We buy cleaning equipment by joint tender for public hospitals, railway stations and airport terminals.
Night crews are short of staff, so we need a driverless indoor machine that sweeps and scrubs hard floors, 200 a year.

1. In one pass it sweeps up dry litter, scrubs with water and takes the dirty water up again.
2. It sweeps at least 800 mm wide and scrubs at least 450 mm wide. On open floor, before turns, it scrubs 1,500 m² an hour.
3. It works for 6 hours on one charge.
4. It carries at least 40 L of usable clean water, with room for all that comes back, and 18 L of litter in pieces up to 25 mm.
5. At work it passes doors 1,100 mm wide and counters 1,250 mm above the floor. Our lifts allow a length of 1,850 mm. Empty, it weighs at most 330 kg.
6. Full, it climbs ramps of 8° and holds there without power.
7. Driving against a fixed kerb must not damage it.
8. It works among the public: it finds its way, stops for people, has a stop button within reach and meets IEC 63327. Staff can push it away when it is dead.
9. It backs up to our docks. Seen from the machine, the charging contacts are centred 110 mm left of the middle and the water filling point 205 mm left, both 418 mm above the floor. Waste water falls into an open funnel 58 mm right of the middle, with its rim at 320 mm.
10. Site staff change all brushes and take off the floor wiper without tools.
11. It stands daily contact with water, cleaners and disinfectants.

We shall check these figures on the first machine, with its tanks full.

The designer's answer:

**What the floor and the ramp ask**

1. **Load cases.** I budget 285 kg empty. Both tanks brim-full add 104 kg and litter about 11 kg, so I design for 400 kg. An 8° ramp then takes 400 × 9.81 × sin 8° = 546 N, plus about 78 N of rolling drag: 624 N. The other case is a kerb that stops the castor while both drives push with the 1.0 kN that the wheel driver allows them.

**Order of the tools under a short body**

2. **Sequence.** From the nose come two side brushes, castor, litter bin, roller, two scrubbing discs, drive wheels and squeegee. Litter is gone before the floor gets wet, and the squeegee trails everything.

3. **Two 250 mm discs, not one large one.** Together they scrub 501 mm. A single 450 mm disc would add 200 mm of length. With the squeegee swung, the machine takes 1,660 mm, so it would grow to 1,860 mm, over the lift's limit.

4. **A bin filled from the top.** A bin with a mouth 120 mm above the floor would hold under 5 L before litter fell out. The roller therefore throws litter up a rubber flap and a closed chute to an inlet at 282 mm. Below it, the bin holds about 20 L.

5. **Tanks side by side.** Stacked tanks would bury one lid. Two tanks 286 mm wide fit between side plates 592 mm apart, and both open from above.

**Driving, holding and being pushed**

6. **Two driven rear wheels and a castor.** One driven, steered front wheel carrying 150 kg would grip with about 150 × 9.81 × 0.4 = 590 N, less than the ramp needs. Two 250 mm wheels at 53 N m give 2 × 53 / 0.125 = 848 N continuously and 1,680 N at their peak.

7. **Drive unit.** Each has a 500 W motor, a 35:1 bevel gearbox and a 3.2 N m spring brake. The brakes hold 2 × 3.2 × 35 / 0.125 = 1,792 N. A handle behind the side hatch opens both through Bowden cables. Each C45 axle runs in a double-row 3305 bearing. At its 20 mm wheel seat, taken as 16.5 mm under the keyway, the brake's 112 N m gives 127 MPa in shear; normalised C45 yields at about 175. Fatigue at the keyway has still to be worked out.

8. **Castor load.** The castor is rated at 150 kg. To exceed that on a level floor, the centre of gravity would have to lie 225 mm ahead of the drive axle. The tanks' middle is 60 mm ahead of it, the battery's 170 mm behind. The whole machine's centre, and the load when it brakes nose-down on a ramp, aren't worked out yet.

**Tools that follow the floor**

9. **Scrub deck.** Parallel links keep it level. Its weight, about 196 N, and a 250 N gas spring press it down with some 450 N. With friction of 0.4 at a mean radius of 102 mm, each disc needs 225 × 0.4 × 0.102 = 9.2 N m; its motor gives 10. That is too close on an assumed friction: the torque has to be measured, and a weaker spring fitted if it is higher. The lift actuator needs about 460 N at the floor and 800 to 1,000 N at the top, depending on how far the spring stiffens, and has 1,500 N.

10. **Sweep head.** It rides on the floor under its own weight. The actuator's pin has a slot, so the actuator lifts the head but never presses it down. If the head weighs 20 kg, lifting takes about 640 N at the top, where the lever is only 32 mm, against 1,500 N.

11. **Side brushes.** They lean 5° forward and outward, to sweep with their front and outer sides. An adjusting screw on each arm sets the bristles' height. They are set 8 mm lower than drawn, with the lift ropes let out to suit: at the drawn height their outer tips lean 8 mm off the floor, and they would sweep only about 790 mm. One actuator lifts both arms by ropes.

12. **Squeegee.** It swings 25° either way in turns. At full swing the rear blade still reaches 323 mm to its short side, past the discs' 250 mm. Its knobs sit in slots open to the rear, so a snagged squeegee pulls out instead of tearing its carrier.

**Water, energy and finding the way**

13. **Water.** Between dip tube and upper float there are 323 × 269 × 523 mm, about 45 L. Lifting a solid column of water 0.8 m to the waste tank's lid takes 7.9 kPa; the vacuum motor gives 14. A filter loop returns waste water to the clean tank. The drain spout ends at 355 mm, above the funnel and below the tank's floor, so the tank can siphon almost empty.

14. **Lithium battery.** 25.6 V and 200 Ah make 5.1 kWh at 44 kg. Lead-acid at 35 Wh/kg would weigh 146 kg and bring the machine to 387 kg.

15. **Sensing and stopping.** A 3D lidar looks out over the hood. Four flat lidars sit in corner slots, with three depth cameras and a colour camera. The stop button and the front lidars' stopping fields act through a safety controller. It drops two contactors and the drive torque, and the brakes close. Since the machine also backs up among the public, the rear lidars' stopping fields must act there too; how it then creeps up to a dock that they see has to be worked out. The model that follows doesn't have this yet, nor a second stop button at the front, the larger battery and a proven cure for a blow at a kerb, all named below; all four hold up its release.

**Making 200 a year**

- Frame and arms: steel cut by laser, bent, welded and powder coated. This needs no tools of their own; tapped and reamed holes follow welding where they must line up.
- Scrub deck, bin and squeegee carrier: stainless, because they get wet at work or when rinsed. The hinges of scrub deck and squeegee run in acetal bushes.
- Hood and turret: vacuum-formed ABS, which needs draft and open shapes. Fascia and rear cover are cut flat and draped hot.
- Sensor pockets, camera pods and beacon collar: injection moulded, too deep or too detailed to form.
- Tanks: rotomoulded HDPE, 8.5 mm thick; foam pads take up the scatter in width.
- Axles, hubs and housings: turned. Flaps, skirts and blades: cut from rubber sheet.
- Bought: drives, gearmotors, actuators, pumps, battery, sensors, electronics, brushes, bearings and gas springs.

**Assembly and service**

1. Weld and coat the frame; fit axles, drives and castor.
2. Slide in the battery; hang sweep head, scrub deck, brush arms and squeegee carrier.
3. Strap down the tanks; fit pumps, vacuum motor and dust filter.
4. Fit the electronics. Main power cables run in the left bay and most data cables in the right, with slack at each lift and at the hood's hinge. Join the hoses.
5. Fit hood frame, covers, bin and hood, then brushes and squeegee. Set heights, calibrate and test stopping.

Side brushes and discs pull off magnetic hubs. With deck and sweep head raised, a dropped disc, 46 mm high, slides forward and then out ahead of the drive wheel, under the side plate's 84 mm. With the hood open, the roller comes out to the left after thumb screws and two knobs.

**Check against the brief**

| Need | Verdict |
|---|---|
| One pass, dry floor | to be tested |
| Widths | met: 501 mm scrubbed, and 920 mm swept with the side brushes set 8 mm lower than drawn; 1 mm between the discs relies on splayed bristles |
| 1,500 m²/h | met: 0.501 m × 1.11 m/s = 2,000 m²/h |
| 6 h | missed in one pass at an estimated 57 A: 200 Ah / 57 A = 3.5 h; scrubbing alone at reduced power 200 / 32 = 6.2 h; both currents to be tested |
| Water | met: about 45 L, provided that the lower float only warns, as there are 38 L between the floats; the waste tank takes 334 × 269 × 523 mm, about 47 L, up to its upper float |
| Litter | volume met at 20 L; even filling and 25 mm pieces to be tested |
| Door, height, length | met: 989, 1,110 and 1,660 mm, squeegee swung |
| Mass | open: 285 kg by budget, but 325 kg with the larger battery, before any added frame to house it; to be weighed |
| Ramp | force and brakes met; wet grip to be tested |
| Kerb | missed in a blow at speed; a steady push is limited to 1.0 kN, below the estimated 1.3 kN at which the frame starts to yield |
| Public safety, IEC 63327 | missed in reverse, and by the stop button: it lies 1.37 m behind the nose, out of reach from in front, so a second must go in there; the stopping chain's performance level, lidars included, is to be worked out; the rest, with finding its way, to be tested |
| Pushing when dead | release provided; effort to be tested with the tools down, as their actuators lock without power |
| Dock | positions met; siphon to be tested |
| No tools | none needed; reach to the discs to be tested; new squeegee blades need a hex key |
| Water and cleaners | to be tested |

Run time, the kerb, stopping for people in reverse and the stop button's reach are the main weak spots. Six hours at 57 A take 342 Ah; as that current is an estimate, a battery of 380 Ah must go in. At the same weight per Ah it has 84 kg instead of 44, and the full machine then needs about 690 N on the ramp; room for it has to be found. It may have to grow: discs at 9.2 N m, vacuum motor, dust fan, pumps with valve, and service rail would take 28 + 17 + 4 + 3 + 6 = 58 A before wheels, roller and side brushes. The measured current must settle its size; above 67 A it breaks the mass limit. At the kerb, I estimate that the front wall starts to yield at 1.3 kN and the bin rail at 1.5 kN, below the 1,680 N that the drives could push with. The wheel driver therefore limits their current to 29 A each, or 1.0 kN together, which keeps a steady push well below both and still climbs the ramp. A blow at 1.11 m/s brings 440 × 1.11² / 2 = 271 J, or 27 kN over 10 mm of give, far too much for the castor, so the front depth camera must find kerbs in time for the machine to stop short of them; that is to be tested. The deck spring's balance, the squeegee rope's ratio and tool room at two pivots also need checking on the first machine. Nothing is costed yet.

design.py (build123d, millimetres) builds the pieces and their assembly, and ends with product, the parts list, where each made piece names the folder of its shop programs. Its other words: bodies: what moves as one, the first standing still; joins: how the copies of a body hold; joints: a tree, each at 0 in the pose drawn; stops: copies that meet at the end of a range; loops: pins that close a linkage; couples: gears, screws, belts and cables; followers: pushed along until they touch; rolls: how it runs on the floor; cables: drawn only; order: each copy with the way it comes from, and how far; show: about six seconds of the product at work; along: threaded on before the wire is fixed; limbs: a latch, tab or flap that bends as part of its piece; yearly: how many are made in a year; spec: the ratings, loads, sizes and flows of such a product; drives: what moves each axis; tools: tool points with their payload. Part 1 of 6:

FILE: design.py
"""Autonomous sweeper-scrubber. x: to the robot's left, y: rearward from the nose, z: up from the floor."""
import math
from functools import cache

from build123d import *


# ---------------------------------------------------------------- sizes of the skin
BODY_PLAN = [(0, 0, 3000), (374, 16, 125), (390, 460, 2000), (390, 1165, 2000), (384, 1472, 36), (0, 1478, 3000)]  # left half: x, y, corner radius
SHELL = 4  # wall of hood, fascia and rear cover
GAP, GLUE = 3, 0.1  # between panels; room for glue at a trimmed edge
NOSE_SEAM, TAIL_SEAM = 392, 632  # height of the hood's rim
SEAM_RISE, SEAM_TOP, SEAM_R = 245, 548, 300  # the S between them
SEAM_DROP, STRIP_H = 5, 4  # hood's rim to the panels below; the light strip hangs clear of them
HOOD_PROUD, HOOD_DRAFT = 4, 1.2
HOOD_CREASE_R, HOOD_SPLIT = 12, 1445  # the tail is bonded on, so that the hood fits the router's table
# Control rows of the hood's top: y, how far the row sweeps back at the sides, heights of crown, roof edge and crease, depth of the shoulder scoop
HOOD_ROWS = [
    (-44, 8, 290, 290, 290, 0), (-22, 12, 380, 380, 380, 0), (-2, 22, 475, 472, 460, 0), (16, 42, 562, 558, 528, 0),
    (64, 50, 644, 638, 594, 0), (165, 40, 714, 706, 656, 0), (320, 20, 780, 764, 705, 1), (480, 0, 831, 812, 745, 6),
    (640, 0, 868, 846, 775, 14), (800, 0, 894, 872, 802, 19), (960, 0, 911, 889, 820, 21), (1120, 0, 922, 900, 830, 24),
    (1270, 0, 927, 905, 835, 26), (1370, 0, 927, 907, 837, 28), (1408, -1, 925, 906, 837, 26), (1432, -3, 921, 902, 836, 8),
    (1457, -6, 912, 892, 832, 4), (1476, -6, 885, 866, 815, 0), (1494, -6, 845, 826, 775, 0), (1512, -6, 800, 785, 735, 0)]
ROOF_STATIONS = [(0, 0), (110, 0.09), (210, 0.42), (268, 0.78)]  # x, share of the fall from crown to roof edge
SHOULDER_STATIONS = [(294, 0, 0), (308, 0.08, 0.1), (322, 0.25, 1), (346, 0.42, 1), (373, 0.62, 0.1), (390, 1, 0), (404, 1.45, 0), (418, 1.9, 0)]  # x, share of the fall to the crease, of the scoop
TAIL = 1520  # behind all of the skin
FASCIA_END, TAIL_START = 411, 1213
FASCIA_LOW, FASCIA_REAR_LOW = 172, 134
SILL, TAIL_LOW, TAIL_NOTCH = 91, 182, 1278
# Corner slots for the flat lidars: corner of the plan, height, depth from that corner, half widths, and the lidar's place ahead of the back wall
FRONT_SLOT = dict(corner=1, z=296, depth=171, half=171, top=86, lidar=80)
REAR_SLOT = dict(corner=4, z=292, depth=121, half=106, top=70, lidar=50)
SLOT_H, LIDAR_D, MOULDED_WALL, DRAFT = 54, 58, 3, 1
NOSE_LENS_Y, NOSE_LENS_Z, NOSE_LENS_D, GUARD_Y = -0.5, 429, 24, 368
WINDOW_Z, WINDOW_L, WINDOW_H = 341, 100, 26
MARKER_Y, MARKER_Z, MARKER_L, MARKER_H = 372, 418, 38, 12
PANEL_X, PANEL_T, PANEL_FLANGE = 389, 1.5, 21
DOOR_Y0, DOOR_Y1, DOOR_Z0, DOOR_Z1 = 414, 556, 72, 366
HATCH_Y0, HATCH_Y1, HATCH_Z0, HATCH_Z1, HATCH_R = 641, 828, 450, 554, 8
POD_Y, POD_Z, POD_L, POD_H, POD_TIP_H = 1278, 500, 132, 200, 156
POD_FACET, POD_SEAT = ((8, 12), (19, 46)), 0.56  # the camera's facet, along the body and out from it; how far up it the camera sits

TURRET_PLAN = [(151, 824), (266, 1340)]  # front and rear corner of the left side, on the floor of its well
TURRET_FLOOR, TURRET_TOP, TURRET_LEAN, TURRET_R, TURRET_WALL = 876, 1030, 17, 50, 2.5
WELL_GAP, WELL_RIM_R, WELL_FLOOR_R = 4.5, 9, 7  # the turret stands in a well
TURRET_BROW, TURRET_END = 1122, 1304  # where the wings start to fall, and end
WING_END_Z, WING_W, WING_R = 915, 25, 100
SCREEN_TOP, SCREEN_FOOT = 1098, 1246  # the sunk slope between the wings
BAND_TOP, BAND_LAP = 1009, 11
CAP_FRONT_Z, CAP_SLOPE, CAP_REAR = 1080, 6, 1092
DOME_Y, DOME_D, HEIGHT = 921, 60, 1110
BEACON, BEACON_SEAT, BEACON_D, BEACON_H, COLLAR_D, COLLAR_LIP = (-268, 1362), 938, 92, 72, 114, 14
STOP_Y, STOP_HOLE = 1365, 22.5

# ---------------------------------------------------------------- sizes of the inside
FRAME_X, SIDE_T, FRAME_T = 296, 6, 5  # inner face and thickness of the side plates; thickness of hinge posts and sweep arms
FRAME_OUT = FRAME_X + SIDE_T
BOSS_L = 39  # it leaves the sweep head 1 of end play a side
DECK_Z, DECK_T, DECK_INSET = 366, 6, 11
DECK_TOP = DECK_Z + DECK_T
WAIST_Y0, WAIST_Y1, DECK_END = 333, 1215, 1462  # between them the deck lies between the side plates
FRONT_WALL_Y, REAR_WALL_Y, TRAY_Z, TRAY_T, TRAY_END = 408, 1032, 116, 6, 1305
TRAY_TOP = TRAY_Z + TRAY_T
OUTRIGGER_Y, OUTRIGGER_W, PANEL_SCREW_X = (865, 1200), 82.5, 376.5
OUTRIGGER_X = FRAME_OUT + OUTRIGGER_W / 2
CAMERA_PLATE_Y, CAMERA_L, CAMERA_H, CAMERA_DEEP, CAMERA_R = 34, 96, 24, 24, 2
LATCH_Y, LATCH_Z, LATCH_W, LATCH_H, LATCH_THROW = 738, 518, 42, 60, 7
HINGE_D, HATCH_HINGE_Y, POD_LEAD = 4, (670, 799), 84

AXLE_Y, WHEEL_D, WHEEL_X, WHEEL_W, WHEEL_RATIO = 1000, 250, 306, 60, 35
GEARBOX_X, GEARBOX_W, FLANGE_X, HOUSING_END, HOUSING_D, HOUSING_PCD = 214, 90, 284, 328, 76, 100
BEARING_END, BEARING_W, BEARING_D, BEARING_FLOAT, WHEEL_SEAT, WHEEL_FACE = 318, 25.4, 62, 0.2, 330, 362  # one 3305 in each housing
BEARING_X, RUNNER_D, AXLE_SEAL_D = BEARING_END - BEARING_W, 32, 47  # the seal runs on a stainless sleeve
AXLE_KEYS = [(8, 7, 40, 248, 25), (6, 6, 28, 345.5, 20)]  # DIN 6885: width, height, length, middle, shaft
CASTOR_Y, CASTOR_H, CASTOR_D, CASTOR_TRAIL, CASTOR_PLATE_T = 372, 128, 100, 28, 10
GUSSET_X, GUSSET_T, GUSSET_NOSE = 56, 5, 250  # two gussets lead the castor's loads into the deck

BRUSH_X, BRUSH_Y, BRUSH_D, BRUSH_H, BRUSH_TOP_D = 236, 182, 450, 124, 264
BRUSH_TILT, BRUSH_LEAN = 5, 5  # forward and outward: each brush sweeps from its front round to its outer side
HUB_D, HUB_H, HUB_PCD, HUB_DROP, SHAFT_D, MOTOR_PCD, MOTOR_PILOT = 84, 26, 66, 9, 16, 64, 40  # HUB_DROP: motor's face to the hub
ARM_W, ARM_WEB, ARM_LIFT, ARM_EYE = 72, 19, 5, 62  # channels of brush arms and deck links: width, pivot below the web; degrees; the rope's eye ahead of the motor
MAGNET_D, MAGNET_H, BRUSH_ANCHOR = 16, 4.5, 388
BRACKET_W, BRACKET_PIVOT, BRACKET_T, BRACKET_R = 85, 27, 5, 6.5
SET_SCREW_AHEAD, SET_SCREW_L = 38, 50

BIN_Y0, BIN_Y1, BIN_Z0, BIN_Z1, BIN_END, BIN_T = 414.5, 555.5, 73, 362, -374.3, 1.2
INLET_Z0, INLET_Z1, BIN_PULL, BIN_CATCH_Z, BIN_CATCH_H = 282, 350, (24, 70), 280, 7  # the bin fills from the top
CHUTE_HALF, CHUTE_Y, CHUTE_LOW, CHUTE_R, CHUTE_T, CHEEK_T, CHUTE_FLAP_R = 242, 613.5, 215, 48, 1.5, 3, 8  # it leads the roller's throw up to the inlet
RAMP_TOP, RAMP_SLOPE, RAMP_T, RUBBER_T = (560.5, 66), 21, 4, 3  # the slope counts from upright
BIN_CHAMFER = (456, 158)  # room for the castor: y on the floor of the bin, z on its front
RAIL_T, RAIL_BACK, RAIL_LAG, DUST_SEAL_T = 2.5, BIN_Y1 + 4, 6, 3  # the bin's rail; its front lies RAIL_LAG ahead of the chamfer
ROLLER_Y, ROLLER_D, ROLLER_HALF, SWEEP_PIVOT, SWEEP_LIFT = 632, 130, 225, (768, 105), 33
SWEEP_ARM_X, SWEEP_HOOD_R, SWEEP_HOOD_T, SWEEP_LIP_Y = 250, 68, 4, 617
ARM_FRONT, ARM_LOW, IDLER_KNOB_Y, IDLER_KNOB_Z = 568, 22, (598, 682), 156
SWEEP_EYE, SWEEP_ANCHOR, SWEEP_ACTUATOR_X, SWEEP_SLOT = (690, 150), 710, 75, 16  # the slot lets the roller ride up 25
BELT_PITCH, BELT_LENGTH, SMALL_TEETH, LARGE_TEETH, BELT_X, ROLLER_MOTOR_Y = 5, 400, 16, 48, 267.5, 664
BELT_SETTING, BELT_GUARD_W, BELT_GUARD_T, BELT_POST_H = (-4, 1), 90, 1.5, 35  # the motor slides so far, to fit and tension the belt
ROLLER_HOUSING_D, ROLLER_HOUSING_PCD, DRIVE_PIN_X, ROLLER_RING_X = 48, 62, 219, 208

DISC_X, DISC_Y, DISC_D, DISC_H, PLATE_Z, PLATE_T, PLATE_R = 125.5, 853, 250, 46, 76, 5, 131
LINK_DECK_Y, LINK_Z, LINK_APART, DECK_LIFT, TOWER_FOOT = 865, 125, 80, 80, 44
DECK_EYE, DECK_ANCHOR, DECK_SLOT, DECK_SINK, NOZZLE_R = (816, 127), 675, 32, 11, 64  # at work the pin stands midway in the slot; the rod's travel as the bristles wear
PRESS_X, PRESS_ANCHOR, PRESS_EYE_Y, PRESS_SHUT, PRESS_OPEN, PRESS_FORCE, PRESS_EYE = -60, 705, 782, 175, 265, 250, (6, 20)  # the gas spring that loads the discs
LUG_EYE, LUG_T, LUG_GAP = 23, 4, 21.5
CLIP_FOOT, CLIP_PITCH = 64, 48  # the clips round the two rope actuators: length of the foot, and its screws apart
SLOTTED_T, SLOTTED_GAP, FLOAT_WASHER = 3, 20.5, (6.4, 18, 1.6)  # the lugs that a pin floats in, between two washers

SWING_Y, SWING_RANGE, SWING_WEB_Z, STOP_ARM, STOP_PIN_D, STOP_PIN_L = 1130, 25, 97, 60, 20, 46
LIFT_Y, LIFT_Z, SQUEEGEE_LIFT, ROPE_Y, ROPE_TOP, ROPE_EYE_Z = 1185, 50, 17.5, 1345, 640, 380
ROPE_SLACK, ROPE_PULL, ROPE_SPARE = 25, 70, 5  # a full swing takes up 16 of the slack; the pull takes up all of it, then lifts
BEAM_Y, BEAM_R, BEAM_HALF, BEAM_W, BEAM_Z0, BEAM_Z1 = 1437, 1050, 25.5, 30, 28, 68  # BEAM_HALF in degrees
BLADE_T, STRAP_T, STRAP_ANGLES, KNOB_ANGLE, GUARD_ANGLE, PLUG_ANGLE = 3, 2, (-22, -11, 0, 11, 22), 5.5, 24, 23
BLADE_SETTING = 8  # the blades can be set so much lower, so that their lips trail and wear is made up
CARRIER_T, CARRIER_HALF, SUPPORT_X, SUPPORT_Y, SUPPORT_D = 4, 132, 250, 1505, 70
SUPPORT_ANGLES, SUPPORT_SETTING, SUPPORT_WASHER, END_PLATE_T = (8.5, 12.5), (-2, 6), 1.6, 2  # the wheels' slots set how far the blades are bent
HOSE_D, NECK_WALL, NECK_H = 38, 2, 40

BATTERY_Y0, BATTERY_Y1, BATTERY_HALF, BATTERY_H = 1040, 1300, 200, 235
TANK_X, TANK_Y0, TANK_Y1, TANK_W, TANK_H, TANK_WALL, TANK_R = 143, 670, 1210, 286, 400, 8.5, 25
TANK_STOP_X, TANK_STOP_L, TANK_STOP_H, TANK_PLAY, TANK_PAD = 190, 140, 50, 4, (60, 40, 15)  # the pads take up the scatter of the moulded width
STRAP_Y, STRAP_W, GROOVE, LID_D, LID_Y, SUCTION_X = (890, 1050), 34, 4, 130, 785, -100
PORT_D, LEVEL_PORT_D, HOSE_PORT_D, DRAIN_THREAD, GROMMET_T = 16, 20, 50, 25, 2  # shanks of the tanks' fittings; their grommets as fitted
FILL_X, OVERFLOW_X, DRAIN_X, DOCK_X, DOCK_Z, DRAIN_Z, DRAIN_D, RESET_X = 205, 48, -58, 110, 418, 410, 22, -125
VACUUM, EXHAUST = (-152, 1340), (-238, 1250)
FILTER_Y, FILTER_L, FILTER_W, FILTER_H, FILTER_RIM, FAN_INLET = 486, 380, 136, 120, 4, 70
PLUMBING_Y, WATER_D, CARTRIDGE_D, CARTRIDGE_FOOT = 618, 10, 110, 79

BOX_Y0, BOX_Y1, BOX_HALF, BOX_Z, BOX_H = 125, 370, 255, 391, 125
# Units in the electronics box: x, y, length, width, height
COMPUTER, SWITCH = (-160, 190, 140, 110, 52), (-185, 325, 90, 60, 26)
WHEEL_DRIVER, BRUSH_DRIVER = (160, 180, 140, 90, 36), (160, 320, 144, 84, 36)
CONVERTER, SAFETY_RELAY, PRECHARGE = (-70, 325, 70, 70, 30), (30, 342, 60, 52, 52), (-170, 269, 60, 30, 26)
CONTACTOR, SECOND_CONTACTOR, RETURN_BAR = (30, 290, 60, 44, 52), (125, 251, 60, 44, 52), (212, 251, 50, 40, 24)
SERVICE_FUSE, DAMPER_H = (-62, 267, 56, 36, 24), 15
ANTENNA, ANTENNA_D, ANTENNA_H, ANTENNA_STUD, ANTENNA_STUD_L = (-200, 170), 50, 18, 12, 12  # on the box's lid, over the computer; the plastic hood lets the radio through
BOARD_AT, BOARD_L, BOARD_W, BOARD_T, SPACER_H = (0, 190), 130, 100, 1.6, 8
LIGHT_L, LIGHT_W, LIGHT_Z = 110, 60, 968
ISOLATOR, CHARGE_SOCKET, RELEASE, FUSE, RELEASE_PULL = (690, 503), (757, 503), (803, 503), (1130, 410), 15  # y, z on the left side plate

HOOD_HINGE, HOOD_LEG_X, POST_X = (1499, 612), 250, 251.5
STRUT_TOP, STRUT_FOOT, STRUT_SHUT, STRUT_OPEN = (1297, 730), (1318, 488), 235, 385
HOOD_FRAME_T, STRUT_BOSS_D, STRUT_BOSS_L, STRUT_PIN_L = 4, 20, 15, 12
CATCH_X, CATCH_INSET, HOOD_BUFFER_X = 140, 25, 356
MAST_HALF, MAST_Y0, MAST_Y1, MAST_TOP, MAST_HOLE = 84, 892, 1070, 1024, 104
MAST_FEET = [(x, y) for x in (MAST_HALF + 20, -MAST_HALF - 20) for y in (975, 1050)]
TURRET_BRACKET_Y, TURRET_BRACKET_T, TURRET_BOLT = (985, 1200), 2, 24  # the turret comes off for its boards and the lidar
WELL_LEADS, LEAD_HOLE, LEAD_D, WELL_DRAIN, WELL_DRAIN_D = [(-30, 1030), (30, 1030), (0, 1110)], 25, 6, (100, 1278), 12

# ---------------------------------------------------------------- helpers
SIDES = (1, -1)  # left, right


def sin(a):
    return math.sin(math.radians(a))


def cos(a):
    return math.cos(math.radians(a))


def tan(a):
    return math.tan(math.radians(a))


def outline(*corners):
    """A face through the corners (u, v), or (u, v, radius) where one is rounded."""
    with BuildSketch(mode=Mode.PRIVATE) as sketch:
        turn = sum(a[0] * b[1] - a[1] * b[0] for a, b in zip(corners, corners[1:] + corners[:1]))
        Polygon(*[c[:2] for c in (corners if turn > 0 else corners[::-1])], align=None)
        for u, v, *radius in corners:
            if radius and radius[0] > 0:
                fillet(sketch.vertices().sort_by_distance((u, v, 0))[0], radius[0])
    return sketch.sketch_local


def both_sides(half):
    """The corners of a left half, followed by their mirror images."""
    return [*half, *[(-c[0], *c[1:]) for c in half[::-1] if c[0]]]


def prism(face, plane, start, end, mode=Mode.ADD, taper=0):
    """Extrudes a face, laid on a plane, from start to end along the plane's normal."""
    return extrude(plane.offset(start) * face, amount=end - start, dir=plane.z_dir, taper=taper, mode=mode)


def block(x0, x1, y0, y1, z0, z1, mode=Mode.ADD):
    with Locations(((x0 + x1) / 2, (y0 + y1) / 2, (z0 + z1) / 2)):
        Box(abs(x1 - x0), abs(y1 - y0), abs(z1 - z0), mode=mode)


def aim(at, way, across=None):
    """A place whose z axis points along way."""
    return Location(Plane(at, x_dir=across, z_dir=way))


def rod(d, start, end, places=(Location(),), mode=Mode.ADD):
    """A cylinder along the z axis of each place."""
    with Locations(*[p * Pos(0, 0, (start + end) / 2) for p in places]):
        Cylinder(d / 2, abs(end - start), mode=mode)


def drill(d, places, depth=12, above=1):
    """Holes down the z axis of each place."""
    rod(d, -depth, above, places, Mode.SUBTRACT)


def slots(d, places, start, end):
    """Slots down the z axis of each place, in which a pin runs along y from start to end."""
    for place in places:
        prism(oblong(abs(end - start) + d, d, ((start + end) / 2, 0)), Plane(place * Rot(0, 0, 90)), -12, 1, Mode.SUBTRACT)


def on(*points):
    """Upright places at these points."""
    return [Pos(*p) for p in points]


def at(places, piece):
    return [p * piece for p in places]


def within(frames, places):
    """Each place in each frame."""
    return [f * p for f in frames for p in places]


def square(a, b, z=0):
    return on(*[(i * a / 2, k * b / 2, z) for i in SIDES for k in SIDES])


def ring(pcd, count, z=0, start=0):
    return on(*[(pcd / 2 * cos(start + 360 * k / count), pcd / 2 * sin(start + 360 * k / count), z) for k in range(count)])


def flipped(places):
    return [p * Rot(180, 0, 0) for p in places]


def raised(places, z):
    return within(places, [Pos(0, 0, z)])


def inward(places, z=0):
    return flipped(raised(places, z))


def box_face(u0, u1, v0, v1, radius=0):
    return outline(*[(u, v, radius) for u, v in ((u0, v0), (u1, v0), (u1, v1), (u0, v1))])


def strip(path, t, r):
    """Section of a bent sheet, t thick to the left of the path, with inside radius r."""
    ways = [(Vector(b) - Vector(a)).normalized() for a, b in zip(path, path[1:])]
    near, far = [], []
    for p, a, b in zip(path, [ways[0], *ways], [*ways, ways[-1]]):
        turn, shift = a.cross(b).Z, Vector(-a.Y - b.Y, a.X + b.X) * (t / (1 + a.dot(b)))
        near.append((*p, 0 if abs(turn) < 1e-6 else r + t * (turn > 0)))
        far.append((p[0] + shift.X, p[1] + shift.Y, 0 if abs(turn) < 1e-6 else r + t * (turn < 0)))
    return outline(*near, *far[::-1])


def channel(width, web, tip, t, r):
    """A U section, symmetric about u = 0, from the outer face of its web at v = web to its tips at v = tip."""
    path = [(-width / 2, tip), (-width / 2, web), (width / 2, web), (width / 2, tip)]
    return strip(path if tip > web else path[::-1], t, r)


def turned(*profile, mode=Mode.ADD):
    """Revolves a profile of (radius, z) about the z axis."""
    revolve(Plane.XZ * outline(*profile), Axis.Z, mode=mode)


def sector(radius, width, start, end):
    """A band round the origin from radius outward, between two angles."""
    with BuildSketch(mode=Mode.PRIVATE) as band:
        with BuildLine():
            inner, outer = (CenterArc((0, 0), r, start, end - start) for r in (radius, radius + width))
            Line(inner @ 0, outer @ 0)
            Line(inner @ 1, outer @ 1)
        make_face()
    return band.sketch_local


def hexagon(across, start, end, mode=Mode.ADD):
    r = across / 2 / cos(30)
    prism(outline(*[(r * cos(60 * k), r * sin(60 * k)) for k in range(6)]), Plane.XY, start, end, mode)


def socket(*places):
    """Keyed plug sockets or cable glands, 6 high."""
    rod(13, -1, 6, places)


FRONT = Plane((0, 0, 0), x_dir=(1, 0, 0), z_dir=(0, -1, 0))  # u = x, v = z, normal -y
SIDE = Plane.YZ  # u = y, v = z, normal +x


# ---------------------------------------------------------------- places
def across(x, y, z, s=1):
    """A place on the left (s = 1) or right side whose z axis points outward and y axis up."""
    return aim((s * x, y, z), (s, 0, 0), (0, s, 0))


def on_wall(k, y, z, inset, s=1):
    """A place on the k-th straight of the body's outline, z outward and y up; y is an x on the front and rear."""
    a, b = (Vector(s * c[0], c[1], z) for c in BODY_PLAN[k:k + 2])
    along = (b - a).normalized()
    out = Vector(along.Y, -along.X, 0) * s
    point = a + along * ((s * y - a.X) / along.X if k in (0, 4) else (y - a.Y) / along.Y)
    return aim(point - out * inset, out, Vector(0, 0, 1).cross(out))


def on_turret(y, s):
    """A place on the floor of the well, against the inner face of the light band; z outward and y up."""
    (x0, y0), (x1, y1) = TURRET_PLAN
    out = Vector(s * (y1 - y0), x0 - x1, 0).normalized()
    point = Vector(s * (x0 + (x1 - x0) * (y - y0) / (y1 - y0)), y, TURRET_FLOOR)
    return aim(point - out * ((2 * TURRET_WALL + 0.2) / cos(TURRET_LEAN) + GLUE), out, Vector(UP).cross(out))


def swung(point, pivot, angle):
    """A point (y, z) ahead of its pivot, lifted by angle."""
    y, z = point[0] - pivot[0], point[1] - pivot[1]
    return pivot[0] + y * cos(angle) + z * sin(angle), pivot[1] - y * sin(angle) + z * cos(angle)


def between(x, start, end, s=1):
    """A place at start (y, z) whose z axis points to end, with y along the pin."""
    way = Vector(0, end[0] - start[0], end[1] - start[1])
    return aim((x, *start), way, Vector(s, 0, 0).cross(way))


def on_beam(angle, z, out=0):
    """A place on the squeegee's arc, with y pointing away from its centre."""
    return Pos(0, BEAM_Y - BEAM_R, z) * Rot(0, 0, -angle) * Pos(0, BEAM_R + out, 0)


def slot_plane(slot, s=1):
    """The back wall of a corner slot, looking out along the diagonal, with y up."""
    before, corner, after = (Vector(s * c[0], c[1], slot["z"]) for c in BODY_PLAN[slot["corner"] - 1:slot["corner"] + 2])
    out = ((corner - before).normalized() + (corner - after).normalized()).normalized()
    return Plane(corner - out * slot["depth"], x_dir=Vector(UP).cross(out), z_dir=out)


def rail_front(z):
    """y of the sloping front of the bin's rail at this height."""
    y, top = BIN_CHAMFER
    return BIN_Y0 + (y - BIN_Y0) * (top - z) / (top - BIN_Z0) - RAIL_LAG


def unit_screws(unit, z=3):
    x, y, length = unit[:3]
    return on(*[(x + s * (length / 2 + 7), y, BOX_Z + z) for s in SIDES])


UP, DOWN, AHEAD, BACK, LEFT, RIGHT = (0, 0, 1), (0, 0, -1), (0, -1, 0), (0, 1, 0), (1, 0, 0), (-1, 0, 0)
ANCHOR_Z = DECK_Z - LUG_EYE

WHEELS = [across(0, AXLE_Y, WHEEL_D / 2, s) for s in SIDES]
HOUSING_HOLES = ring(HOUSING_PCD, 4, FRAME_OUT, 45)
CASTOR = Pos(0, CASTOR_Y, CASTOR_H)
CASTOR_HOLES = square(80, 60)

LEANS = [Pos(s * BRUSH_X, BRUSH_Y, BRUSH_D / 2 * math.hypot(sin(BRUSH_LEAN), cos(BRUSH_LEAN) * sin(BRUSH_TILT))) * Rot(0, s * BRUSH_LEAN, 0) for s in SIDES]
BRUSHES = within(LEANS, [Rot(BRUSH_TILT, 0, 0)])
ARM_TOP = BRUSH_H + HUB_H + HUB_DROP
ARM_PIVOT_Y = FRONT_WALL_Y - BRACKET_PIVOT
ARM_LENGTH = (ARM_PIVOT_Y - BRUSH_Y + (ARM_TOP - ARM_WEB) * sin(BRUSH_TILT)) / cos(BRUSH_TILT)
ARMS = within(BRUSHES, on((0, 0, ARM_TOP)))
ARM_ROOTS = within(ARMS, [Pos(0, ARM_LENGTH, -ARM_WEB) * Rot(-BRUSH_TILT, 0, 0)])  # middle of each pivot, square to the front wall
ARM_PIVOTS = [root * across(0, 0, 0, s) for root, s in zip(ARM_ROOTS, SIDES)]
ARM_EYES = within(ARMS, on((0, -ARM_EYE, 0)))
SHELF_DROP = 28
SET_SCREW_RISE = SET_SCREW_L - ARM_WEB - (SHELF_DROP - (SET_SCREW_AHEAD + 3.25) * sin(BRUSH_TILT)) / cos(BRUSH_TILT)
DISC_MOTORS = on(*[(s * DISC_X, DISC_Y, PLATE_Z + PLATE_T) for s in SIDES])
BRUSH_MOTORS = ARMS + DISC_MOTORS  # they share shaft, hub and fastening
HUBS = within(BRUSH_MOTORS, on((0, 0, -HUB_DROP - HUB_H)))
MOTOR_HOLES = ring(MOTOR_PCD, 4, 0, 45)

ROLLER_Z = ROLLER_D / 2
ROLLER_ENDS = [across(0, ROLLER_Y, ROLLER_Z, s) for s in SIDES]
PITCH_R = [teeth * BELT_PITCH / 2 / math.pi for teeth in (SMALL_TEETH, LARGE_TEETH)]
BELT_RUN = (BELT_LENGTH - math.pi * sum(PITCH_R)) / 4
BELT_SPAN = BELT_RUN + math.sqrt(BELT_RUN ** 2 - (PITCH_R[1] - PITCH_R[0]) ** 2 / 2)
ROLLER_MOTOR_Z = ROLLER_Z + math.sqrt(BELT_SPAN ** 2 - (ROLLER_MOTOR_Y - ROLLER_Y) ** 2)
ROLLER_MOTOR = across(0, ROLLER_MOTOR_Y, ROLLER_MOTOR_Z, -1)
BELT_LEAN = math.degrees(math.asin((ROLLER_MOTOR_Y - ROLLER_Y) / BELT_SPAN))
BELT_AT = ROLLER_ENDS[1] * Rot(0, 0, BELT_LEAN)
BELT_POSTS = on(*[(s * 12, 52, 0) for s in SIDES])
BELT_GUARD_X = SWEEP_ARM_X + FRAME_T + BELT_POST_H + BELT_GUARD_T
SHAFT_END = BELT_X + 19.5
SWEEP_PIVOTS = [across(FRAME_X - BOSS_L, *SWEEP_PIVOT, s) for s in SIDES]
ROLLER_HOUSING_HOLES = [Pos(ROLLER_HOUSING_PCD / 2 * cos(a), ROLLER_HOUSING_PCD / 2 * sin(a), SWEEP_ARM_X + 2 * FRAME_T) for a in (90, 210, 330)]
FLAP_Y = ROLLER_Y + SWEEP_HOOD_R + SWEEP_HOOD_T
FLAP_HOLES = [aim((x, FLAP_Y + 5, 42), BACK) for x in (-210, -70, 70, 210)]
RAMP = Pos(0, *RAMP_TOP) * Rot(RAMP_SLOPE, 0, 0)  # y toward the roller, z up the ramp
RAMP_FLAP = RAMP * Pos(0, -RAMP_T, -10) * Rot(0, 0, 180) * Pos(0, -FLAP_Y, -42)  # the front flap is fastened as the rear one is
RAMP_HOLES = within([RAMP_FLAP], FLAP_HOLES)
IDLER_KNOBS = [across(SWEEP_ARM_X + 2 * FRAME_T, y, IDLER_KNOB_Z) for y in IDLER_KNOB_Y]
BIN_PULL_AT = Pos(PANEL_X - PANEL_T - BIN_PULL[0] / 2 - 5, (BIN_CHAMFER[0] + BIN_Y1) / 2, BIN_Z0)

LINK_FRAME_Y = REAR_WALL_Y - BRACKET_PIVOT
LINK_DECK_PIVOTS = [across(0, LINK_DECK_Y, LINK_Z + k * LINK_APART) for k in (0, 1)]
LINK_FRAME_PIVOTS = [across(0, LINK_FRAME_Y, LINK_Z + DECK_LIFT / 2 + k * LINK_APART) for k in (0, 1)]
LINK_LENGTH = math.hypot(LINK_FRAME_Y - LINK_DECK_Y, DECK_LIFT / 2)
LINK_SLOPE = math.degrees(math.asin(DECK_LIFT / 2 / LINK_LENGTH))
LINKS = [Pos(p.position) * Rot(LINK_SLOPE, 0, 0) for p in LINK_DECK_PIVOTS]
NOZZLES = on(*[(s * (DISC_X - NOZZLE_R * sin(30)), DISC_Y - NOZZLE_R * cos(30), PLATE_Z + PLATE_T) for s in SIDES])
PRESS_EYES = (PRESS_ANCHOR, ANCHOR_Z), (PRESS_EYE_Y, PLATE_Z + PLATE_T + LUG_EYE)
PRESS_AT, PRESS_LENGTH = between(PRESS_X, *PRESS_EYES), math.dist(*PRESS_EYES)

# Lift actuators: x, fixed eye, rod's eye, stroke
SWEEP_ACTUATOR = (SWEEP_ACTUATOR_X, (SWEEP_ANCHOR, ANCHOR_Z), SWEEP_EYE, 50)
SQUEEGEE_ACTUATOR = (0, (ROPE_Y, ROPE_TOP), (ROPE_Y, ROPE_EYE_Z), 80)
DECK_ACTUATOR = (0, (DECK_ANCHOR, ANCHOR_Z), DECK_EYE, 90)
BRUSH_ACTUATOR = (0, (BRUSH_ANCHOR, ANCHOR_Z), (BRUSH_ANCHOR - 200, ANCHOR_Z), SWEEP_ACTUATOR[3])
ACTUATORS, ACTUATOR_DEAD = [SWEEP_ACTUATOR, SQUEEGEE_ACTUATOR, DECK_ACTUATOR, BRUSH_ACTUATOR], 105  # drawn in, the eyes are stroke + ACTUATOR_DEAD apart
ACTUATOR_BODIES = [between(x, a, b, s) for (x, a, b, _), s in zip(ACTUATORS, (1, -1, 1, -1))]
ACTUATOR_RODS = [p * Pos(0, 0, math.dist(a, b)) for p, (_, a, b, _) in zip(ACTUATOR_BODIES, ACTUATORS)]
EYE_PINS = [across(x, *eye, -1 if eye == DECK_ACTUATOR[1] else 1) for x, *eyes, _ in ACTUATORS for eye in eyes if eye not in (SQUEEGEE_ACTUATOR[2], BRUSH_ACTUATOR[2])]
EYE_PINS += [across(-PRESS_X, *eye, -1) for eye in PRESS_EYES]
CLIPS = [Pos(0, ROPE_Y, ROPE_TOP - 130), aim((0, BRUSH_ANCHOR - 130, ANCHOR_Z), AHEAD, RIGHT)]  # they keep the two rope actuators from swinging
CLIP_HOLES = [aim((s * CLIP_PITCH / 2, 3 - LUG_EYE, 0), BACK) for s in SIDES]
CLIP_SCREWS = within(CLIPS, CLIP_HOLES)
POST_Y = ROPE_Y - LUG_EYE
BRUSH_ROPES = [(ACTUATOR_RODS[3].position + (s * 10, 0, 0), (eye * Pos(-s * 9, 0, 25)).position) for eye, s in zip(ARM_EYES, SIDES)]
LIFTED_EYE = (ARM_ROOTS[0] * Rot(-ARM_LIFT, 0, 0) * ARM_ROOTS[0].inverse() * Pos(BRUSH_ROPES[0][1])).position
BRUSH_PULL = min(range(BRUSH_ACTUATOR[3]), key=lambda pull: abs(math.dist(BRUSH_ROPES[0][0] + (0, pull, 0), LIFTED_EYE) - math.dist(*BRUSH_ROPES[0])))

SWING, LIFT_PIVOT = Pos(0, SWING_Y, SWING_WEB_Z), across(0, LIFT_Y, LIFT_Z)
STOP_PINS = [Pos(0, SWING_Y, TRAY_TOP) * Rot(0, 0, s * SWING_RANGE) * Pos(-s * (BRACKET_W + STOP_PIN_D) / 2, STOP_ARM, 0) for s in SIDES]
CARRIER_TOP = BEAM_Z1 + CARRIER_T
KNOBS = [on_beam(s * KNOB_ANGLE, CARRIER_TOP) for s in SIDES]
GUARDS = [on_beam(s * GUARD_ANGLE, BEAM_Z1) for s in SIDES]
SUPPORTS = [across(SUPPORT_X, SUPPORT_Y, SUPPORT_D / 2, s) for s in SIDES]
SUPPORT_SCREWS = [on_beam(s * a, CARRIER_TOP) for s in SIDES for a in SUPPORT_ANGLES]
BEAM_ENDS = [on_beam(s * BEAM_HALF, (BEAM_Z0 + BEAM_Z1) / 2) * across(0, 0, 0, s) for s in SIDES]
END_HOLES = on(*[(s * 8, 11, END_PLATE_T) for s in SIDES])
STRAP_OUT, STRAP_Z = BEAM_W / 2 + BLADE_T + STRAP_T, (BEAM_Z0 + BEAM_Z1) / 2
BLADE_SCREWS = {s: [on_beam(a * (1 if s > 0 else 0.9) + (0 if a else 2.5 * s), STRAP_Z, s * STRAP_OUT) * Rot(-90 * s, 0, 0) for a in STRAP_ANGLES] for s in SIDES}  # rear, front
BATTERY_SCREWS = flipped(on(*[(s * 170, y, TRAY_Z) for s in SIDES for y in (BATTERY_Y0 + 30, BATTERY_Y1 - 30)]))

TANK_TOP, TANK_Y = DECK_TOP + TANK_H, (TANK_Y0 + TANK_Y1) / 2
TANKS = on(*[(s * TANK_X, TANK_Y, DECK_TOP) for s in SIDES])  # clean, waste
TANK_STOPS = on(*[(s * TANK_STOP_X, y, DECK_TOP) for s in SIDES for y in (TANK_Y0 - TANK_PLAY - 2, TANK_Y1 + TANK_PLAY + 2)])
TANK_PADS = inward([across(FRAME_X, y, 420, s) for s in SIDES for y in (TANK_Y0 + 90, TANK_Y1 - 30 - TANK_PAD[0] / 2)])
TANK_LIDS = on((TANK_X, LID_Y, TANK_TOP), (SUCTION_X, LID_Y, TANK_TOP))
DIP_TUBES = on(*[(s * 240, TANK_Y0 + 38, TANK_TOP) for s in SIDES])
TANK_INLETS = [Pos(55, TANK_Y0 + 38, TANK_TOP), *[Pos(x, TANK_Y1 - 50, TANK_TOP) * Rot(0, 0, 180) for x in (FILL_X, OVERFLOW_X)]]  # return, fill, vent and overflow
LEVEL_SWITCHES = on(*[(s * 240, TANK_Y1 - 95, TANK_TOP) for s in SIDES])
AIR_PORT, SUCTION_PORT = Pos(VACUUM[0], TANK_Y1 - 62, TANK_TOP), TANK_LIDS[1]  # at opposite ends of the waste tank
DRAIN_PORT = aim((DRAIN_X, TANK_Y1, DRAIN_Z), BACK, RIGHT)
COUPLING_THREAD = 24
STRAP_SCREWS = [across(FRAME_OUT + 2, y, 420, s) for s in SIDES for y in STRAP_Y]
PUMPS = [Pos(205, PLUMBING_Y, DECK_TOP), Pos(-62, PLUMBING_Y, DECK_TOP) * Rot(0, 0, 180)]  # clean, return
STRAINERS = on((100, PLUMBING_Y, DECK_TOP), (-254, FILTER_Y - 16, DECK_TOP))
CARTRIDGE, WATER_VALVE = on((-240, PLUMBING_Y - 7, DECK_TOP), (38, PLUMBING_Y, DECK_TOP))
FOOT_HOLES = on((0, -34, 4), (0, 34, 4))
PLUMBING_SCREWS = within([*PUMPS, *STRAINERS, CARTRIDGE * Pos(CARTRIDGE_FOOT, 0, 0), WATER_VALVE], FOOT_HOLES)
VACUUM_AT = Pos(*VACUUM, DECK_TOP)
VACUUM_HOLES = ring(164, 3, 5, 90)
FILTER_AT = Pos(0, FILTER_Y, DECK_TOP)
FILTER_HOLES = square(FILTER_L + 20, FILTER_W - 20, FILTER_RIM + 3)
FAN_AT = FILTER_AT * Pos(0, 0, FILTER_RIM + FILTER_H)
FAN_HOLES = square(110, 70, -3)

BUFFERS = on(*[(s * (BOX_HALF - 25), y, DECK_TOP) for s in SIDES for y in (BOX_Y0 - 12, BOX_Y1 + 12)])
LID_SCREWS = on(*[(s * 130, y, BOX_Z + 2) for s in SIDES for y in (BOX_Y0 - 13, BOX_Y1 + 13)])
UNITS = [COMPUTER, SWITCH, WHEEL_DRIVER, BRUSH_DRIVER, CONVERTER, SAFETY_RELAY, CONTACTOR, SECOND_CONTACTOR, SERVICE_FUSE, RETURN_BAR, PRECHARGE]
UNIT_SCREWS = [p for unit in UNITS for p in unit_screws(unit)]
ANTENNA_AT, ANTENNA_SOCKET = on((*ANTENNA, BOX_Z + BOX_H), (*ANTENNA, BOX_Z + COMPUTER[4]))
BOARD_HOLES = square(BOARD_L - 10, BOARD_W - 10)
LIGHT_HOLES = on((-LIGHT_L / 2 + 8, 0, 0), (LIGHT_L / 2 - 8, 0, 0))
LIGHT_SEATS = [aim((0, MAST_Y0, LIGHT_Z), AHEAD, LEFT), *[across(MAST_HALF, 990, LIGHT_Z, s) for s in SIDES]]
SPACERS = within(on((*BOARD_AT, BOX_Z)), BOARD_HOLES) + within(LIGHT_SEATS, LIGHT_HOLES)
POCKETS = [slot_plane(slot, s).location for slot in (FRONT_SLOT, REAR_SLOT) for s in SIDES]
FLAT_LIDARS = [slot_plane(slot, s).location * aim((0, DECK_TOP - slot["z"], slot["lidar"]), BACK, LEFT) for slot in (FRONT_SLOT, REAR_SLOT) for s in SIDES]
LIDAR_HOLES = on((-37, 0, 4), (37, 0, 4))
FRONT_CAMERA = aim((0, CAMERA_PLATE_Y - CAMERA_DEEP, WINDOW_Z), AHEAD, LEFT)
NOSE_CAMERA = aim((0, CAMERA_PLATE_Y, NOSE_LENS_Z), AHEAD, LEFT)
CAMERA_SCREWS = [aim((s * x, CAMERA_PLATE_Y + 4, z), BACK) for x, z in ((30, WINDOW_Z), (14, NOSE_LENS_Z)) for s in SIDES]
SERVICE = [across(FRAME_OUT, *p) for p in (ISOLATOR, CHARGE_SOCKET, FUSE, RELEASE)]
SERVICE_SCREWS = [place * Pos(0, s * half, 4) for place, half in zip(SERVICE, (37, 37, 22, 37)) for s in SIDES]
DOCK_AT = aim((DOCK_X, DECK_END, DOCK_Z), BACK, RIGHT)
DOCK_SCREWS = [aim((DOCK_X + s * 45, DECK_END - 4, DOCK_Z), AHEAD) for s in SIDES]
COUPLINGS = [aim((FILL_X, DECK_END, DOCK_Z), BACK), aim((DRAIN_X, DECK_END, DRAIN_Z), BACK, RIGHT)]  # fill, drain
RESET_AT = aim((RESET_X, DECK_END, DOCK_Z + 12), BACK, RIGHT)

BRACKET_HOLE = aim((0, 3, -25), BACK)
COVER_BRACKETS = [on_wall(k, y, DECK_TOP, SHELL + 0.1, s) for k, y in ((0, 180), (1, 290), (3, 1260), (4, 279)) for s in SIDES]
PANEL_SCREWS = [aim((s * PANEL_SCREW_X, y - 19, z), way) for s in SIDES for y in OUTRIGGER_Y for z, way in ((TAIL_SEAM - SEAM_DROP, UP), (SILL, DOWN))]
PODS = [on_wall(3, POD_Y, POD_Z, -0.1, s) * Rot(0, 0, -90 * s) for s in SIDES]
POD_SCREWS = flipped(on(*[(s * 30, 0, -CAMERA_DEEP - MOULDED_WALL) for s in SIDES]))
HATCH_HINGES = on(*[(PANEL_X, y, HATCH_Z0 + HINGE_D / 2) for y in HATCH_HINGE_Y])
HOOD_PIVOTS = [across(POST_X, *HOOD_HINGE, s) for s in SIDES]
HOOD_CATCH = Pos(on_wall(0, CATCH_X, DECK_TOP, CATCH_INSET).position)
HOOD_BUFFERS = on(*[(s * HOOD_BUFFER_X, OUTRIGGER_Y[0] - 19, TAIL_SEAM - SEAM_DROP - PANEL_T) for s in SIDES])
KEEPERS = [on_wall(k, y, z, SHELL - HOOD_PROUD + GLUE + (z - NOSE_SEAM) * tan(HOOD_DRAFT), s)
           for k, y, z, s in ((0, CATCH_X, DECK_TOP + DAMPER_H + MAGNET_H, 1), *[(2, p.position.Y, p.position.Z + DAMPER_H, s) for p, s in zip(HOOD_BUFFERS, SIDES)])]
BRUSH_GUARDS = [on_wall(1, GUARD_Y, FASCIA_REAR_LOW, SHELL + 0.1, s) for s in SIDES]
STRUT_BOSSES = [across(HOOD_LEG_X - HOOD_FRAME_T, *eye, s) for eye in (STRUT_FOOT, STRUT_TOP) for s in SIDES]
STRUT_X = HOOD_LEG_X - HOOD_FRAME_T + STRUT_BOSS_L + STRUT_PIN_L / 2
STRUTS = [between(s * STRUT_X, STRUT_TOP, STRUT_FOOT) for s in SIDES]
STRUT_LENGTH = math.dist(STRUT_TOP, STRUT_FOOT)
HOOD_RANGE = min((a / 10 for a in range(900)), key=lambda a: abs(math.dist(swung(STRUT_TOP, HOOD_HINGE, a), STRUT_FOOT) - STRUT_OPEN + 0.15))
BEACON_HOLES = ring(60, 3)
TURRET_BRACKETS = [on_turret(y, s) for y in TURRET_BRACKET_Y for s in SIDES]
TURRET_HOLE = aim((0, 0, -TURRET_BOLT), BACK)
TURRET_HOLES = within(TURRET_BRACKETS, [TURRET_HOLE])
SCREEN_SEAT = aim((0, (SCREEN_TOP + SCREEN_FOOT) / 2 - 8, (TURRET_TOP + TURRET_FLOOR) / 2 + 8 * (TURRET_TOP - TURRET_FLOOR) / (SCREEN_FOOT - SCREEN_TOP)), (0, TURRET_TOP - TURRET_FLOOR, SCREEN_FOOT - SCREEN_TOP), RIGHT)
DOME_AT = Pos(0, DOME_Y + 6, MAST_TOP)
DOME_HOLES = square(48, 36)


# ---------------------------------------------------------------- skin
@cache
def body_plan(inset):
    with BuildSketch(mode=Mode.PRIVATE) as plan:
        add(outline(*both_sides(BODY_PLAN)))
        if inset:
            offset(amount=-inset)
    return plan.sketch_local


def seam(drop=0):
    """Corners of the hood's rim seen from the side, nose to tail."""
    return [(-30, NOSE_SEAM - drop), (SEAM_RISE, NOSE_SEAM - drop, SEAM_R), (SEAM_TOP, TAIL_SEAM - drop, SEAM_R), (TAIL, TAIL_SEAM - drop)]


def under_seam(drop=0):
    return outline(*seam(drop), (TAIL, 0), (-30, 0))


def blend(points, t):
    """The point at t (1 to n - 2) of the uniform cubic B-spline over these points."""
    k = max(1, min(int(t), len(points) - 3))
    s = t - k
    weights = ((1 - s) ** 3, 3 * s ** 3 - 6 * s * s + 4, -3 * s ** 3 + 3 * s * s + 3 * s + 1, s ** 3)
    return tuple(sum(w * p[i] for w, p in zip(weights, points[k - 1:k + 3])) / 6 for i in range(3))


@cache
def hood_net():
    net = []
    for y, sweep, crown, edge, crease, scoop in HOOD_ROWS:
        half = [(x, crown + (edge - crown) * fall) for x, fall in ROOF_STATIONS]
        half += [(x, edge + (crease - edge) * fall - scoop * share) for x, fall, share in SHOULDER_STATIONS]
        net.append([(x, y + sweep * abs(x / BODY_PLAN[2][0]) ** 3, z) for x, z in both_sides(half[::-1])])
    return net


def hood_point(u, v, depth):
    """A point of the hood's top, or of a surface that lies depth below it."""
    def at(a, b):
        return Vector(blend([blend(row, a) for row in hood_net()], b))
    here = at(u, v)
    normal = (at(u, v + 0.01) - at(u, v - 0.01)).cross(at(u + 0.01, v) - at(u - 0.01, v)).normalized()
    return here - normal * depth


@cache
def hood_top(depth):
    across, along = len(hood_net()[0]) - 3, len(hood_net()) - 3
    grid = [[hood_point(1 + i / 3, 1 + k / 3, depth) for k in range(3 * along + 1)] for i in range(3 * across + 1)]
    return Face.make_surface_from_array_of_points(grid, tol=0.05, min_deg=3, max_deg=3)


def parted(shape, depth=0):
    """What lies below and above the hood's top."""
    return ShapeList(shape.solid().split(hood_top(depth), Keep.ALL)).solids().sort_by(Axis.Z)


def roof_z(x, y):
    """Height of the hood's top."""
    def reach(points, axis, value):
        low, high = 1, len(points) - 2
        for _ in range(30):
            middle = (low + high) / 2
            low, high = (middle, high) if (blend(points, middle)[axis] - value) * (points[-1][axis] - points[0][axis]) < 0 else (low, middle)
        return blend(points, low)
    return reach([reach(row, 0, x) for row in hood_net()], 1, y)[2]


def turret_plan(inset, end, radius=0, rear_radius=0):
    """The turret's footprint, drawn in by inset and cut off at y = end."""
    (x0, y0), (x1, y1) = TURRET_PLAN
    flare = (x1 - x0) / (y1 - y0)
    return outline(*both_sides([(x0 + flare * (y - y0) - inset * math.hypot(1, flare), y, r) for y, r in ((y0 + inset, radius), (end, rear_radius))]))


@cache
def hood_walls(depth):
    """The hood's upright wall with its draft; the corners of the plan are faired."""
    with BuildPart(mode=Mode.PRIVATE) as walls:
        sections = []
        for z in (NOSE_SEAM - 30, 1000):
            plan = Plane.XY.offset(z) * body_plan(round(depth - HOOD_PROUD + (z - NOSE_SEAM) * tan(HOOD_DRAFT), 2))
            sections.append(Face(Wire([e if e.geom_type == GeomType.LINE else Edge.make_spline([e @ (k / 4) for k in range(5)], tangents=[e % 0, e % 1]) for e in plan.edges()])))
        loft(sections, ruled=True)
    return walls.part

@cache
def hood_body(depth):
    """The hood as a solid, or what lies depth inside it. The turret stands in a well, whose rear part holds the screen."""
    with BuildPart(mode=Mode.PRIVATE) as body:
        def roof():
            return body.faces().filter_by(lambda face: face.center().Z > TAIL_SEAM).sort_by(SortBy.AREA)[-1]
        add(parted(hood_walls(depth), depth)[0])
        fillet(roof().outer_wire().edges(), HOOD_CREASE_R - depth)
        gap = WELL_GAP + depth * (1 - tan(3))
        prism(turret_plan(-gap, TURRET_END + 3 + gap, TURRET_R + gap, 9 + gap), Plane.XY, TURRET_FLOOR - depth, 960, Mode.SUBTRACT, taper=-3)
        fillet(roof().inner_wires()[0].edges(), WELL_RIM_R - depth)
        fillet(body.faces().filter_by(Plane.XY).sort_by(Axis.Z)[-1].edges(), WELL_FLOOR_R + depth)
    return body.part


@cache
def hood_shell():
    with BuildPart(mode=Mode.PRIVATE) as shell:
        add(hood_body(0))
        add(hood_body(SHELL), mode=Mode.SUBTRACT)
        prism(under_seam(), SIDE, -450, 450, Mode.SUBTRACT)
    return shell.part


def make_hood():
    with BuildPart() as hood:
        add(hood_shell())
        split(bisect_by=FRONT.offset(-HOOD_SPLIT))
        for d, places in hood_holes():
            drill(d, places, depth=20, above=20)
    return hood.part


def make_hood_tail():
    with BuildPart() as tail:
        add(hood_shell())
        split(bisect_by=FRONT.offset(-HOOD_SPLIT - 2 * GLUE), keep=Keep.BOTTOM)
    return tail.part


def make_light_guide():
    with BuildPart() as guide:  # soft amber strip under the hood's rim
        add(hood_walls(1))
        add(hood_walls(6.5), mode=Mode.SUBTRACT)
        prism(outline(*seam(), *seam(STRIP_H)[::-1]), SIDE, -450, 450, Mode.INTERSECT)
        block(-450, 450, 1402, TAIL, 0, 700, Mode.SUBTRACT)
    return guide.part


def turret_cone(depth, top, end):
    """The turret's leaning walls with their two round front corners."""
    with BuildPart(mode=Mode.PRIVATE) as cone:
        start = TURRET_FLOOR - 10
        loft([Plane.XY.offset(z) * turret_plan(depth / cos(TURRET_LEAN) + (z - TURRET_FLOOR) * tan(TURRET_LEAN), end - (z - start) * tan(TURRET_LEAN)) for z in (start, top)], ruled=True)
        fillet([e for e in cone.edges() if e.center().Y < DOME_Y - 30 and start + 1 < e.center().Z < top - 10], TURRET_R - depth)
    return cone.part


def wing_line(drop):
    """Top of the turret and its wings seen from the side, let down by drop."""
    fall = math.degrees(math.atan2(TURRET_TOP - WING_END_Z, TURRET_END - TURRET_BROW))
    brow, end = TURRET_BROW - drop * tan(fall / 2), TURRET_END + 50
    return [(780, TURRET_TOP - drop), (brow, TURRET_TOP - drop, WING_R - drop), (end, TURRET_TOP - drop - (end - brow) * tan(fall))]


def under_wing(drop):
    return outline(*wing_line(drop), (TURRET_END + 50, 800), (780, 800))


@cache
def turret_core():
    """The room inside the turret: its roof, two wings, and the sunk slope for the screen between them."""
    t = TURRET_WALL
    with BuildPart(mode=Mode.PRIVATE) as bay:
        half = [(142 - WING_W + t, SCREEN_TOP - 30), (250 - WING_W + t, TURRET_END + 30)]
        prism(outline(*both_sides(half)), Plane.XY, TURRET_FLOOR - 20, TURRET_TOP + 20, taper=-3)
        prism(outline(*screen_slope(t), (1400, TURRET_FLOOR - 30), (1400, TURRET_TOP + 30)), SIDE, -300, 300, Mode.INTERSECT)
    with BuildPart(mode=Mode.PRIVATE) as core:
        add(turret_cone(t, TURRET_TOP + 10, 1420))
        prism(under_wing(t), SIDE, -350, 350, Mode.INTERSECT)
        block(-350, 350, TURRET_END + 10, 1450, 800, 1100, Mode.SUBTRACT)
        add(bay.part, mode=Mode.SUBTRACT)
    return core.part


def screen_slope(depth):
    run, fall = SCREEN_FOOT - SCREEN_TOP, TURRET_TOP - TURRET_FLOOR
    back = depth * math.hypot(run, fall) / fall
    return [(SCREEN_TOP - back + run * (TURRET_TOP - z) / fall, z) for z in (TURRET_TOP + 30, TURRET_FLOOR - 30)]


def band_window():
    return under_wing(TURRET_TOP - BAND_TOP)


def make_turret():
    with BuildPart() as turret:
        add(turret_core())
        offset(amount=TURRET_WALL, kind=Kind.ARC)
        add(turret_core(), mode=Mode.SUBTRACT)
        block(-350, 350, 780, TURRET_END, TURRET_FLOOR, 1100, Mode.INTERSECT)
        with BuildPart(mode=Mode.SUBTRACT):  # window of the light band, through the outer walls only
            prism(band_window(), SIDE, -350, 350)
            add(turret_cone(TURRET_WALL + 1, TURRET_TOP, 1420), mode=Mode.SUBTRACT)
        drill(MAST_HOLE, on((0, DOME_Y + 6, TURRET_TOP)))
        drill(20, [SCREEN_SEAT])
    return turret.part


def make_light_band():
    with BuildPart() as band:
        add(turret_cone(TURRET_WALL + 0.2, TURRET_TOP, 1420))
        add(turret_cone(2 * TURRET_WALL + 0.2, TURRET_TOP + 10, 1430), mode=Mode.SUBTRACT)
        prism(under_wing(TURRET_TOP - BAND_TOP - BAND_LAP), SIDE, -350, 350, Mode.INTERSECT)
        block(-350, 350, 780, TURRET_END - 6, TURRET_FLOOR, 1100, Mode.INTERSECT)
    return band.part


@cache
def cap_body(depth):
    with BuildPart(mode=Mode.PRIVATE) as cap:
        add(turret_cone(depth, CAP_FRONT_Z + 12, CAP_REAR - depth + (TURRET_TOP - TURRET_FLOOR + 10) * tan(TURRET_LEAN)))
        split(bisect_by=Plane((0, 885, CAP_FRONT_Z - depth), z_dir=(0, sin(CAP_SLOPE), cos(CAP_SLOPE))), keep=Keep.BOTTOM)
        split(bisect_by=Plane.XY.offset(TURRET_TOP - 10))
        fillet([e for e in cap.edges() if e.center().Y > CAP_REAR - 20 and abs(e.center().X) > 100 and e.length < 60], 14 - depth)
        fillet(cap.faces().sort_by(Axis.Z)[-1].edges(), 5 - depth)
    return cap.part


def make_turret_cap():
    with BuildPart() as cap:
        add(cap_body(0))
        add(cap_body(TURRET_WALL), mode=Mode.SUBTRACT)
        split(bisect_by=Plane.XY.offset(TURRET_TOP + GLUE))
        drill(DOME_D + 2, on((0, DOME_Y, CAP_FRONT_Z)), depth=20, above=10)
    return cap.part


COLLAR_BRIM = [(0, 0), (COLLAR_D / 2 - 0.3, 0, 4), (COLLAR_D / 2, -COLLAR_LIP)]


def make_beacon_collar():
    with BuildPart() as collar:  # its neck is cut to the hood's top
        r, t = COLLAR_D / 2, MOULDED_WALL
        turned(*COLLAR_BRIM, (r - 2.6, -COLLAR_LIP), (r - 3, -t, 1), (r - 6, -t, 1), (r - 6.9, -90), (r - 8.3, -90), (r - 9.2, -t, 1), (0, -t))
        seat = Pos(*BEACON, BEACON_SEAT - 0.1)
        add(seat.inverse() * parted(seat * collar.part)[-1], mode=Mode.REPLACE)
        drill(14, [Pos()])
        drill(4.5, BEACON_HOLES)
    return collar.part


def slot_corners(slot):
    return [(slot["top"], SLOT_H / 2, 30), (slot["half"] + 12, 12 - SLOT_H / 2, 6), (slot["half"] - 22, -SLOT_H / 2, 40)]


def slot_outline(slot, grown):
    with BuildSketch(mode=Mode.PRIVATE) as lens:
        add(outline(*both_sides(slot_corners(slot))))
        offset(amount=grown)
    return lens.sketch_local


def slot_end(slot, side):
    """The half of a corner slot that is cut from the body's side, or from its end. The two overlap in the corner."""
    plane, k = slot_plane(slot), slot["corner"]
    corner, far = (Vector(*BODY_PLAN[i][:2], plane.origin.Z) for i in (k, k + (1 if side == (k == 1) else -1)))
    near_u, far_u = ((p - plane.origin).dot(plane.x_dir) for p in (corner, far))
    points = [(tuple(corner + (far - corner) * (math.copysign(u, far_u) - near_u) / (far_u - near_u))[side], plane.origin.Z + v, r) for u, v, r in slot_corners(slot)]
    middle = body_plan(0).wire().closest_points((corner.X, corner.Y, 0))[0]
    start = tuple(middle - (far - corner).normalized() * 3)[side]
    return (SIDE if side else FRONT) * outline((start, points[0][1]), *points, (start, points[-1][1]))


def cut_slots(slot):
    extrude(slot_end(slot, True), 450, both=True, mode=Mode.SUBTRACT)
    for end in (slot_end(slot, False), slot_end(slot, False).mirror(Plane.YZ)):
        extrude(end, TAIL, dir=BACK, mode=Mode.SUBTRACT)


def oblong(length, height, at):
    with BuildSketch(mode=Mode.PRIVATE) as slot, Locations(at):
        SlotOverall(length, height)
    return slot.sketch_local


def fascia_foot():
    return [(-30, FASCIA_LOW), (90, FASCIA_LOW, 200), (325, FASCIA_REAR_LOW, 200), (FASCIA_END, FASCIA_REAR_LOW)]


def fascia_profile():
    with BuildSketch(mode=Mode.PRIVATE) as profile:
        add(outline(*fascia_foot(), (FASCIA_END, 700), (-30, 700)))
        add(under_seam(SEAM_DROP), mode=Mode.INTERSECT)
    return profile.sketch_local


def make_fascia():
    with BuildPart() as fascia:
        prism(body_plan(0) - body_plan(SHELL), Plane.XY, 100, 600)
        prism(fascia_profile(), SIDE, -450, 450, Mode.INTERSECT)
        cut_slots(FRONT_SLOT)
        prism(oblong(WINDOW_L, WINDOW_H, (0, WINDOW_Z)), FRONT, -20, 20, Mode.SUBTRACT)
        prism(oblong(MARKER_L, MARKER_H, (MARKER_Y, MARKER_Z)), SIDE, -450, 450, Mode.SUBTRACT)
    return fascia.part


def rear_foot():
    return [(TAIL_START, SILL), (TAIL_NOTCH - 3, SILL), (TAIL_NOTCH + 3, TAIL_LOW, 50), (TAIL, TAIL_LOW)]


def rear_profile():
    top = TAIL_SEAM - SEAM_DROP
    return outline(*rear_foot(), (TAIL, top), (TAIL_START, top))


def make_rear_cover():
    with BuildPart() as cover:
        prism(body_plan(0) - body_plan(SHELL), Plane.XY, 50, 700)
        prism(rear_profile(), SIDE, -450, 450, Mode.INTERSECT)
        cut_slots(REAR_SLOT)
        for window in rear_windows():  # hinge arms and dock
            prism(window, FRONT, -TAIL, -1440, Mode.SUBTRACT)
        prism(box_face(POD_Y + 45, POD_Y + 118, POD_Z - 45, POD_Z + 45, 10), SIDE, -450, 450, Mode.SUBTRACT)  # to each camera's screws and plug
    return cover.part


def inside_cover(slot, depth):
    """What lies depth behind the cover's inner face, seen from a corner slot."""
    return slot_plane(slot).to_local_coords(prism(body_plan(SHELL + 0.1 + depth), Plane.XY, slot["z"] - 100, slot["z"] + 100, Mode.PRIVATE))


def pocket_room(slot):
    return prism(slot_outline(slot, 0.2), Plane.XY, 0, slot["depth"], Mode.PRIVATE, taper=-DRAFT)


def lidar_hole(slot):
    return aim((0, SLOT_H / 2 + 20, slot["lidar"]), BACK, LEFT)
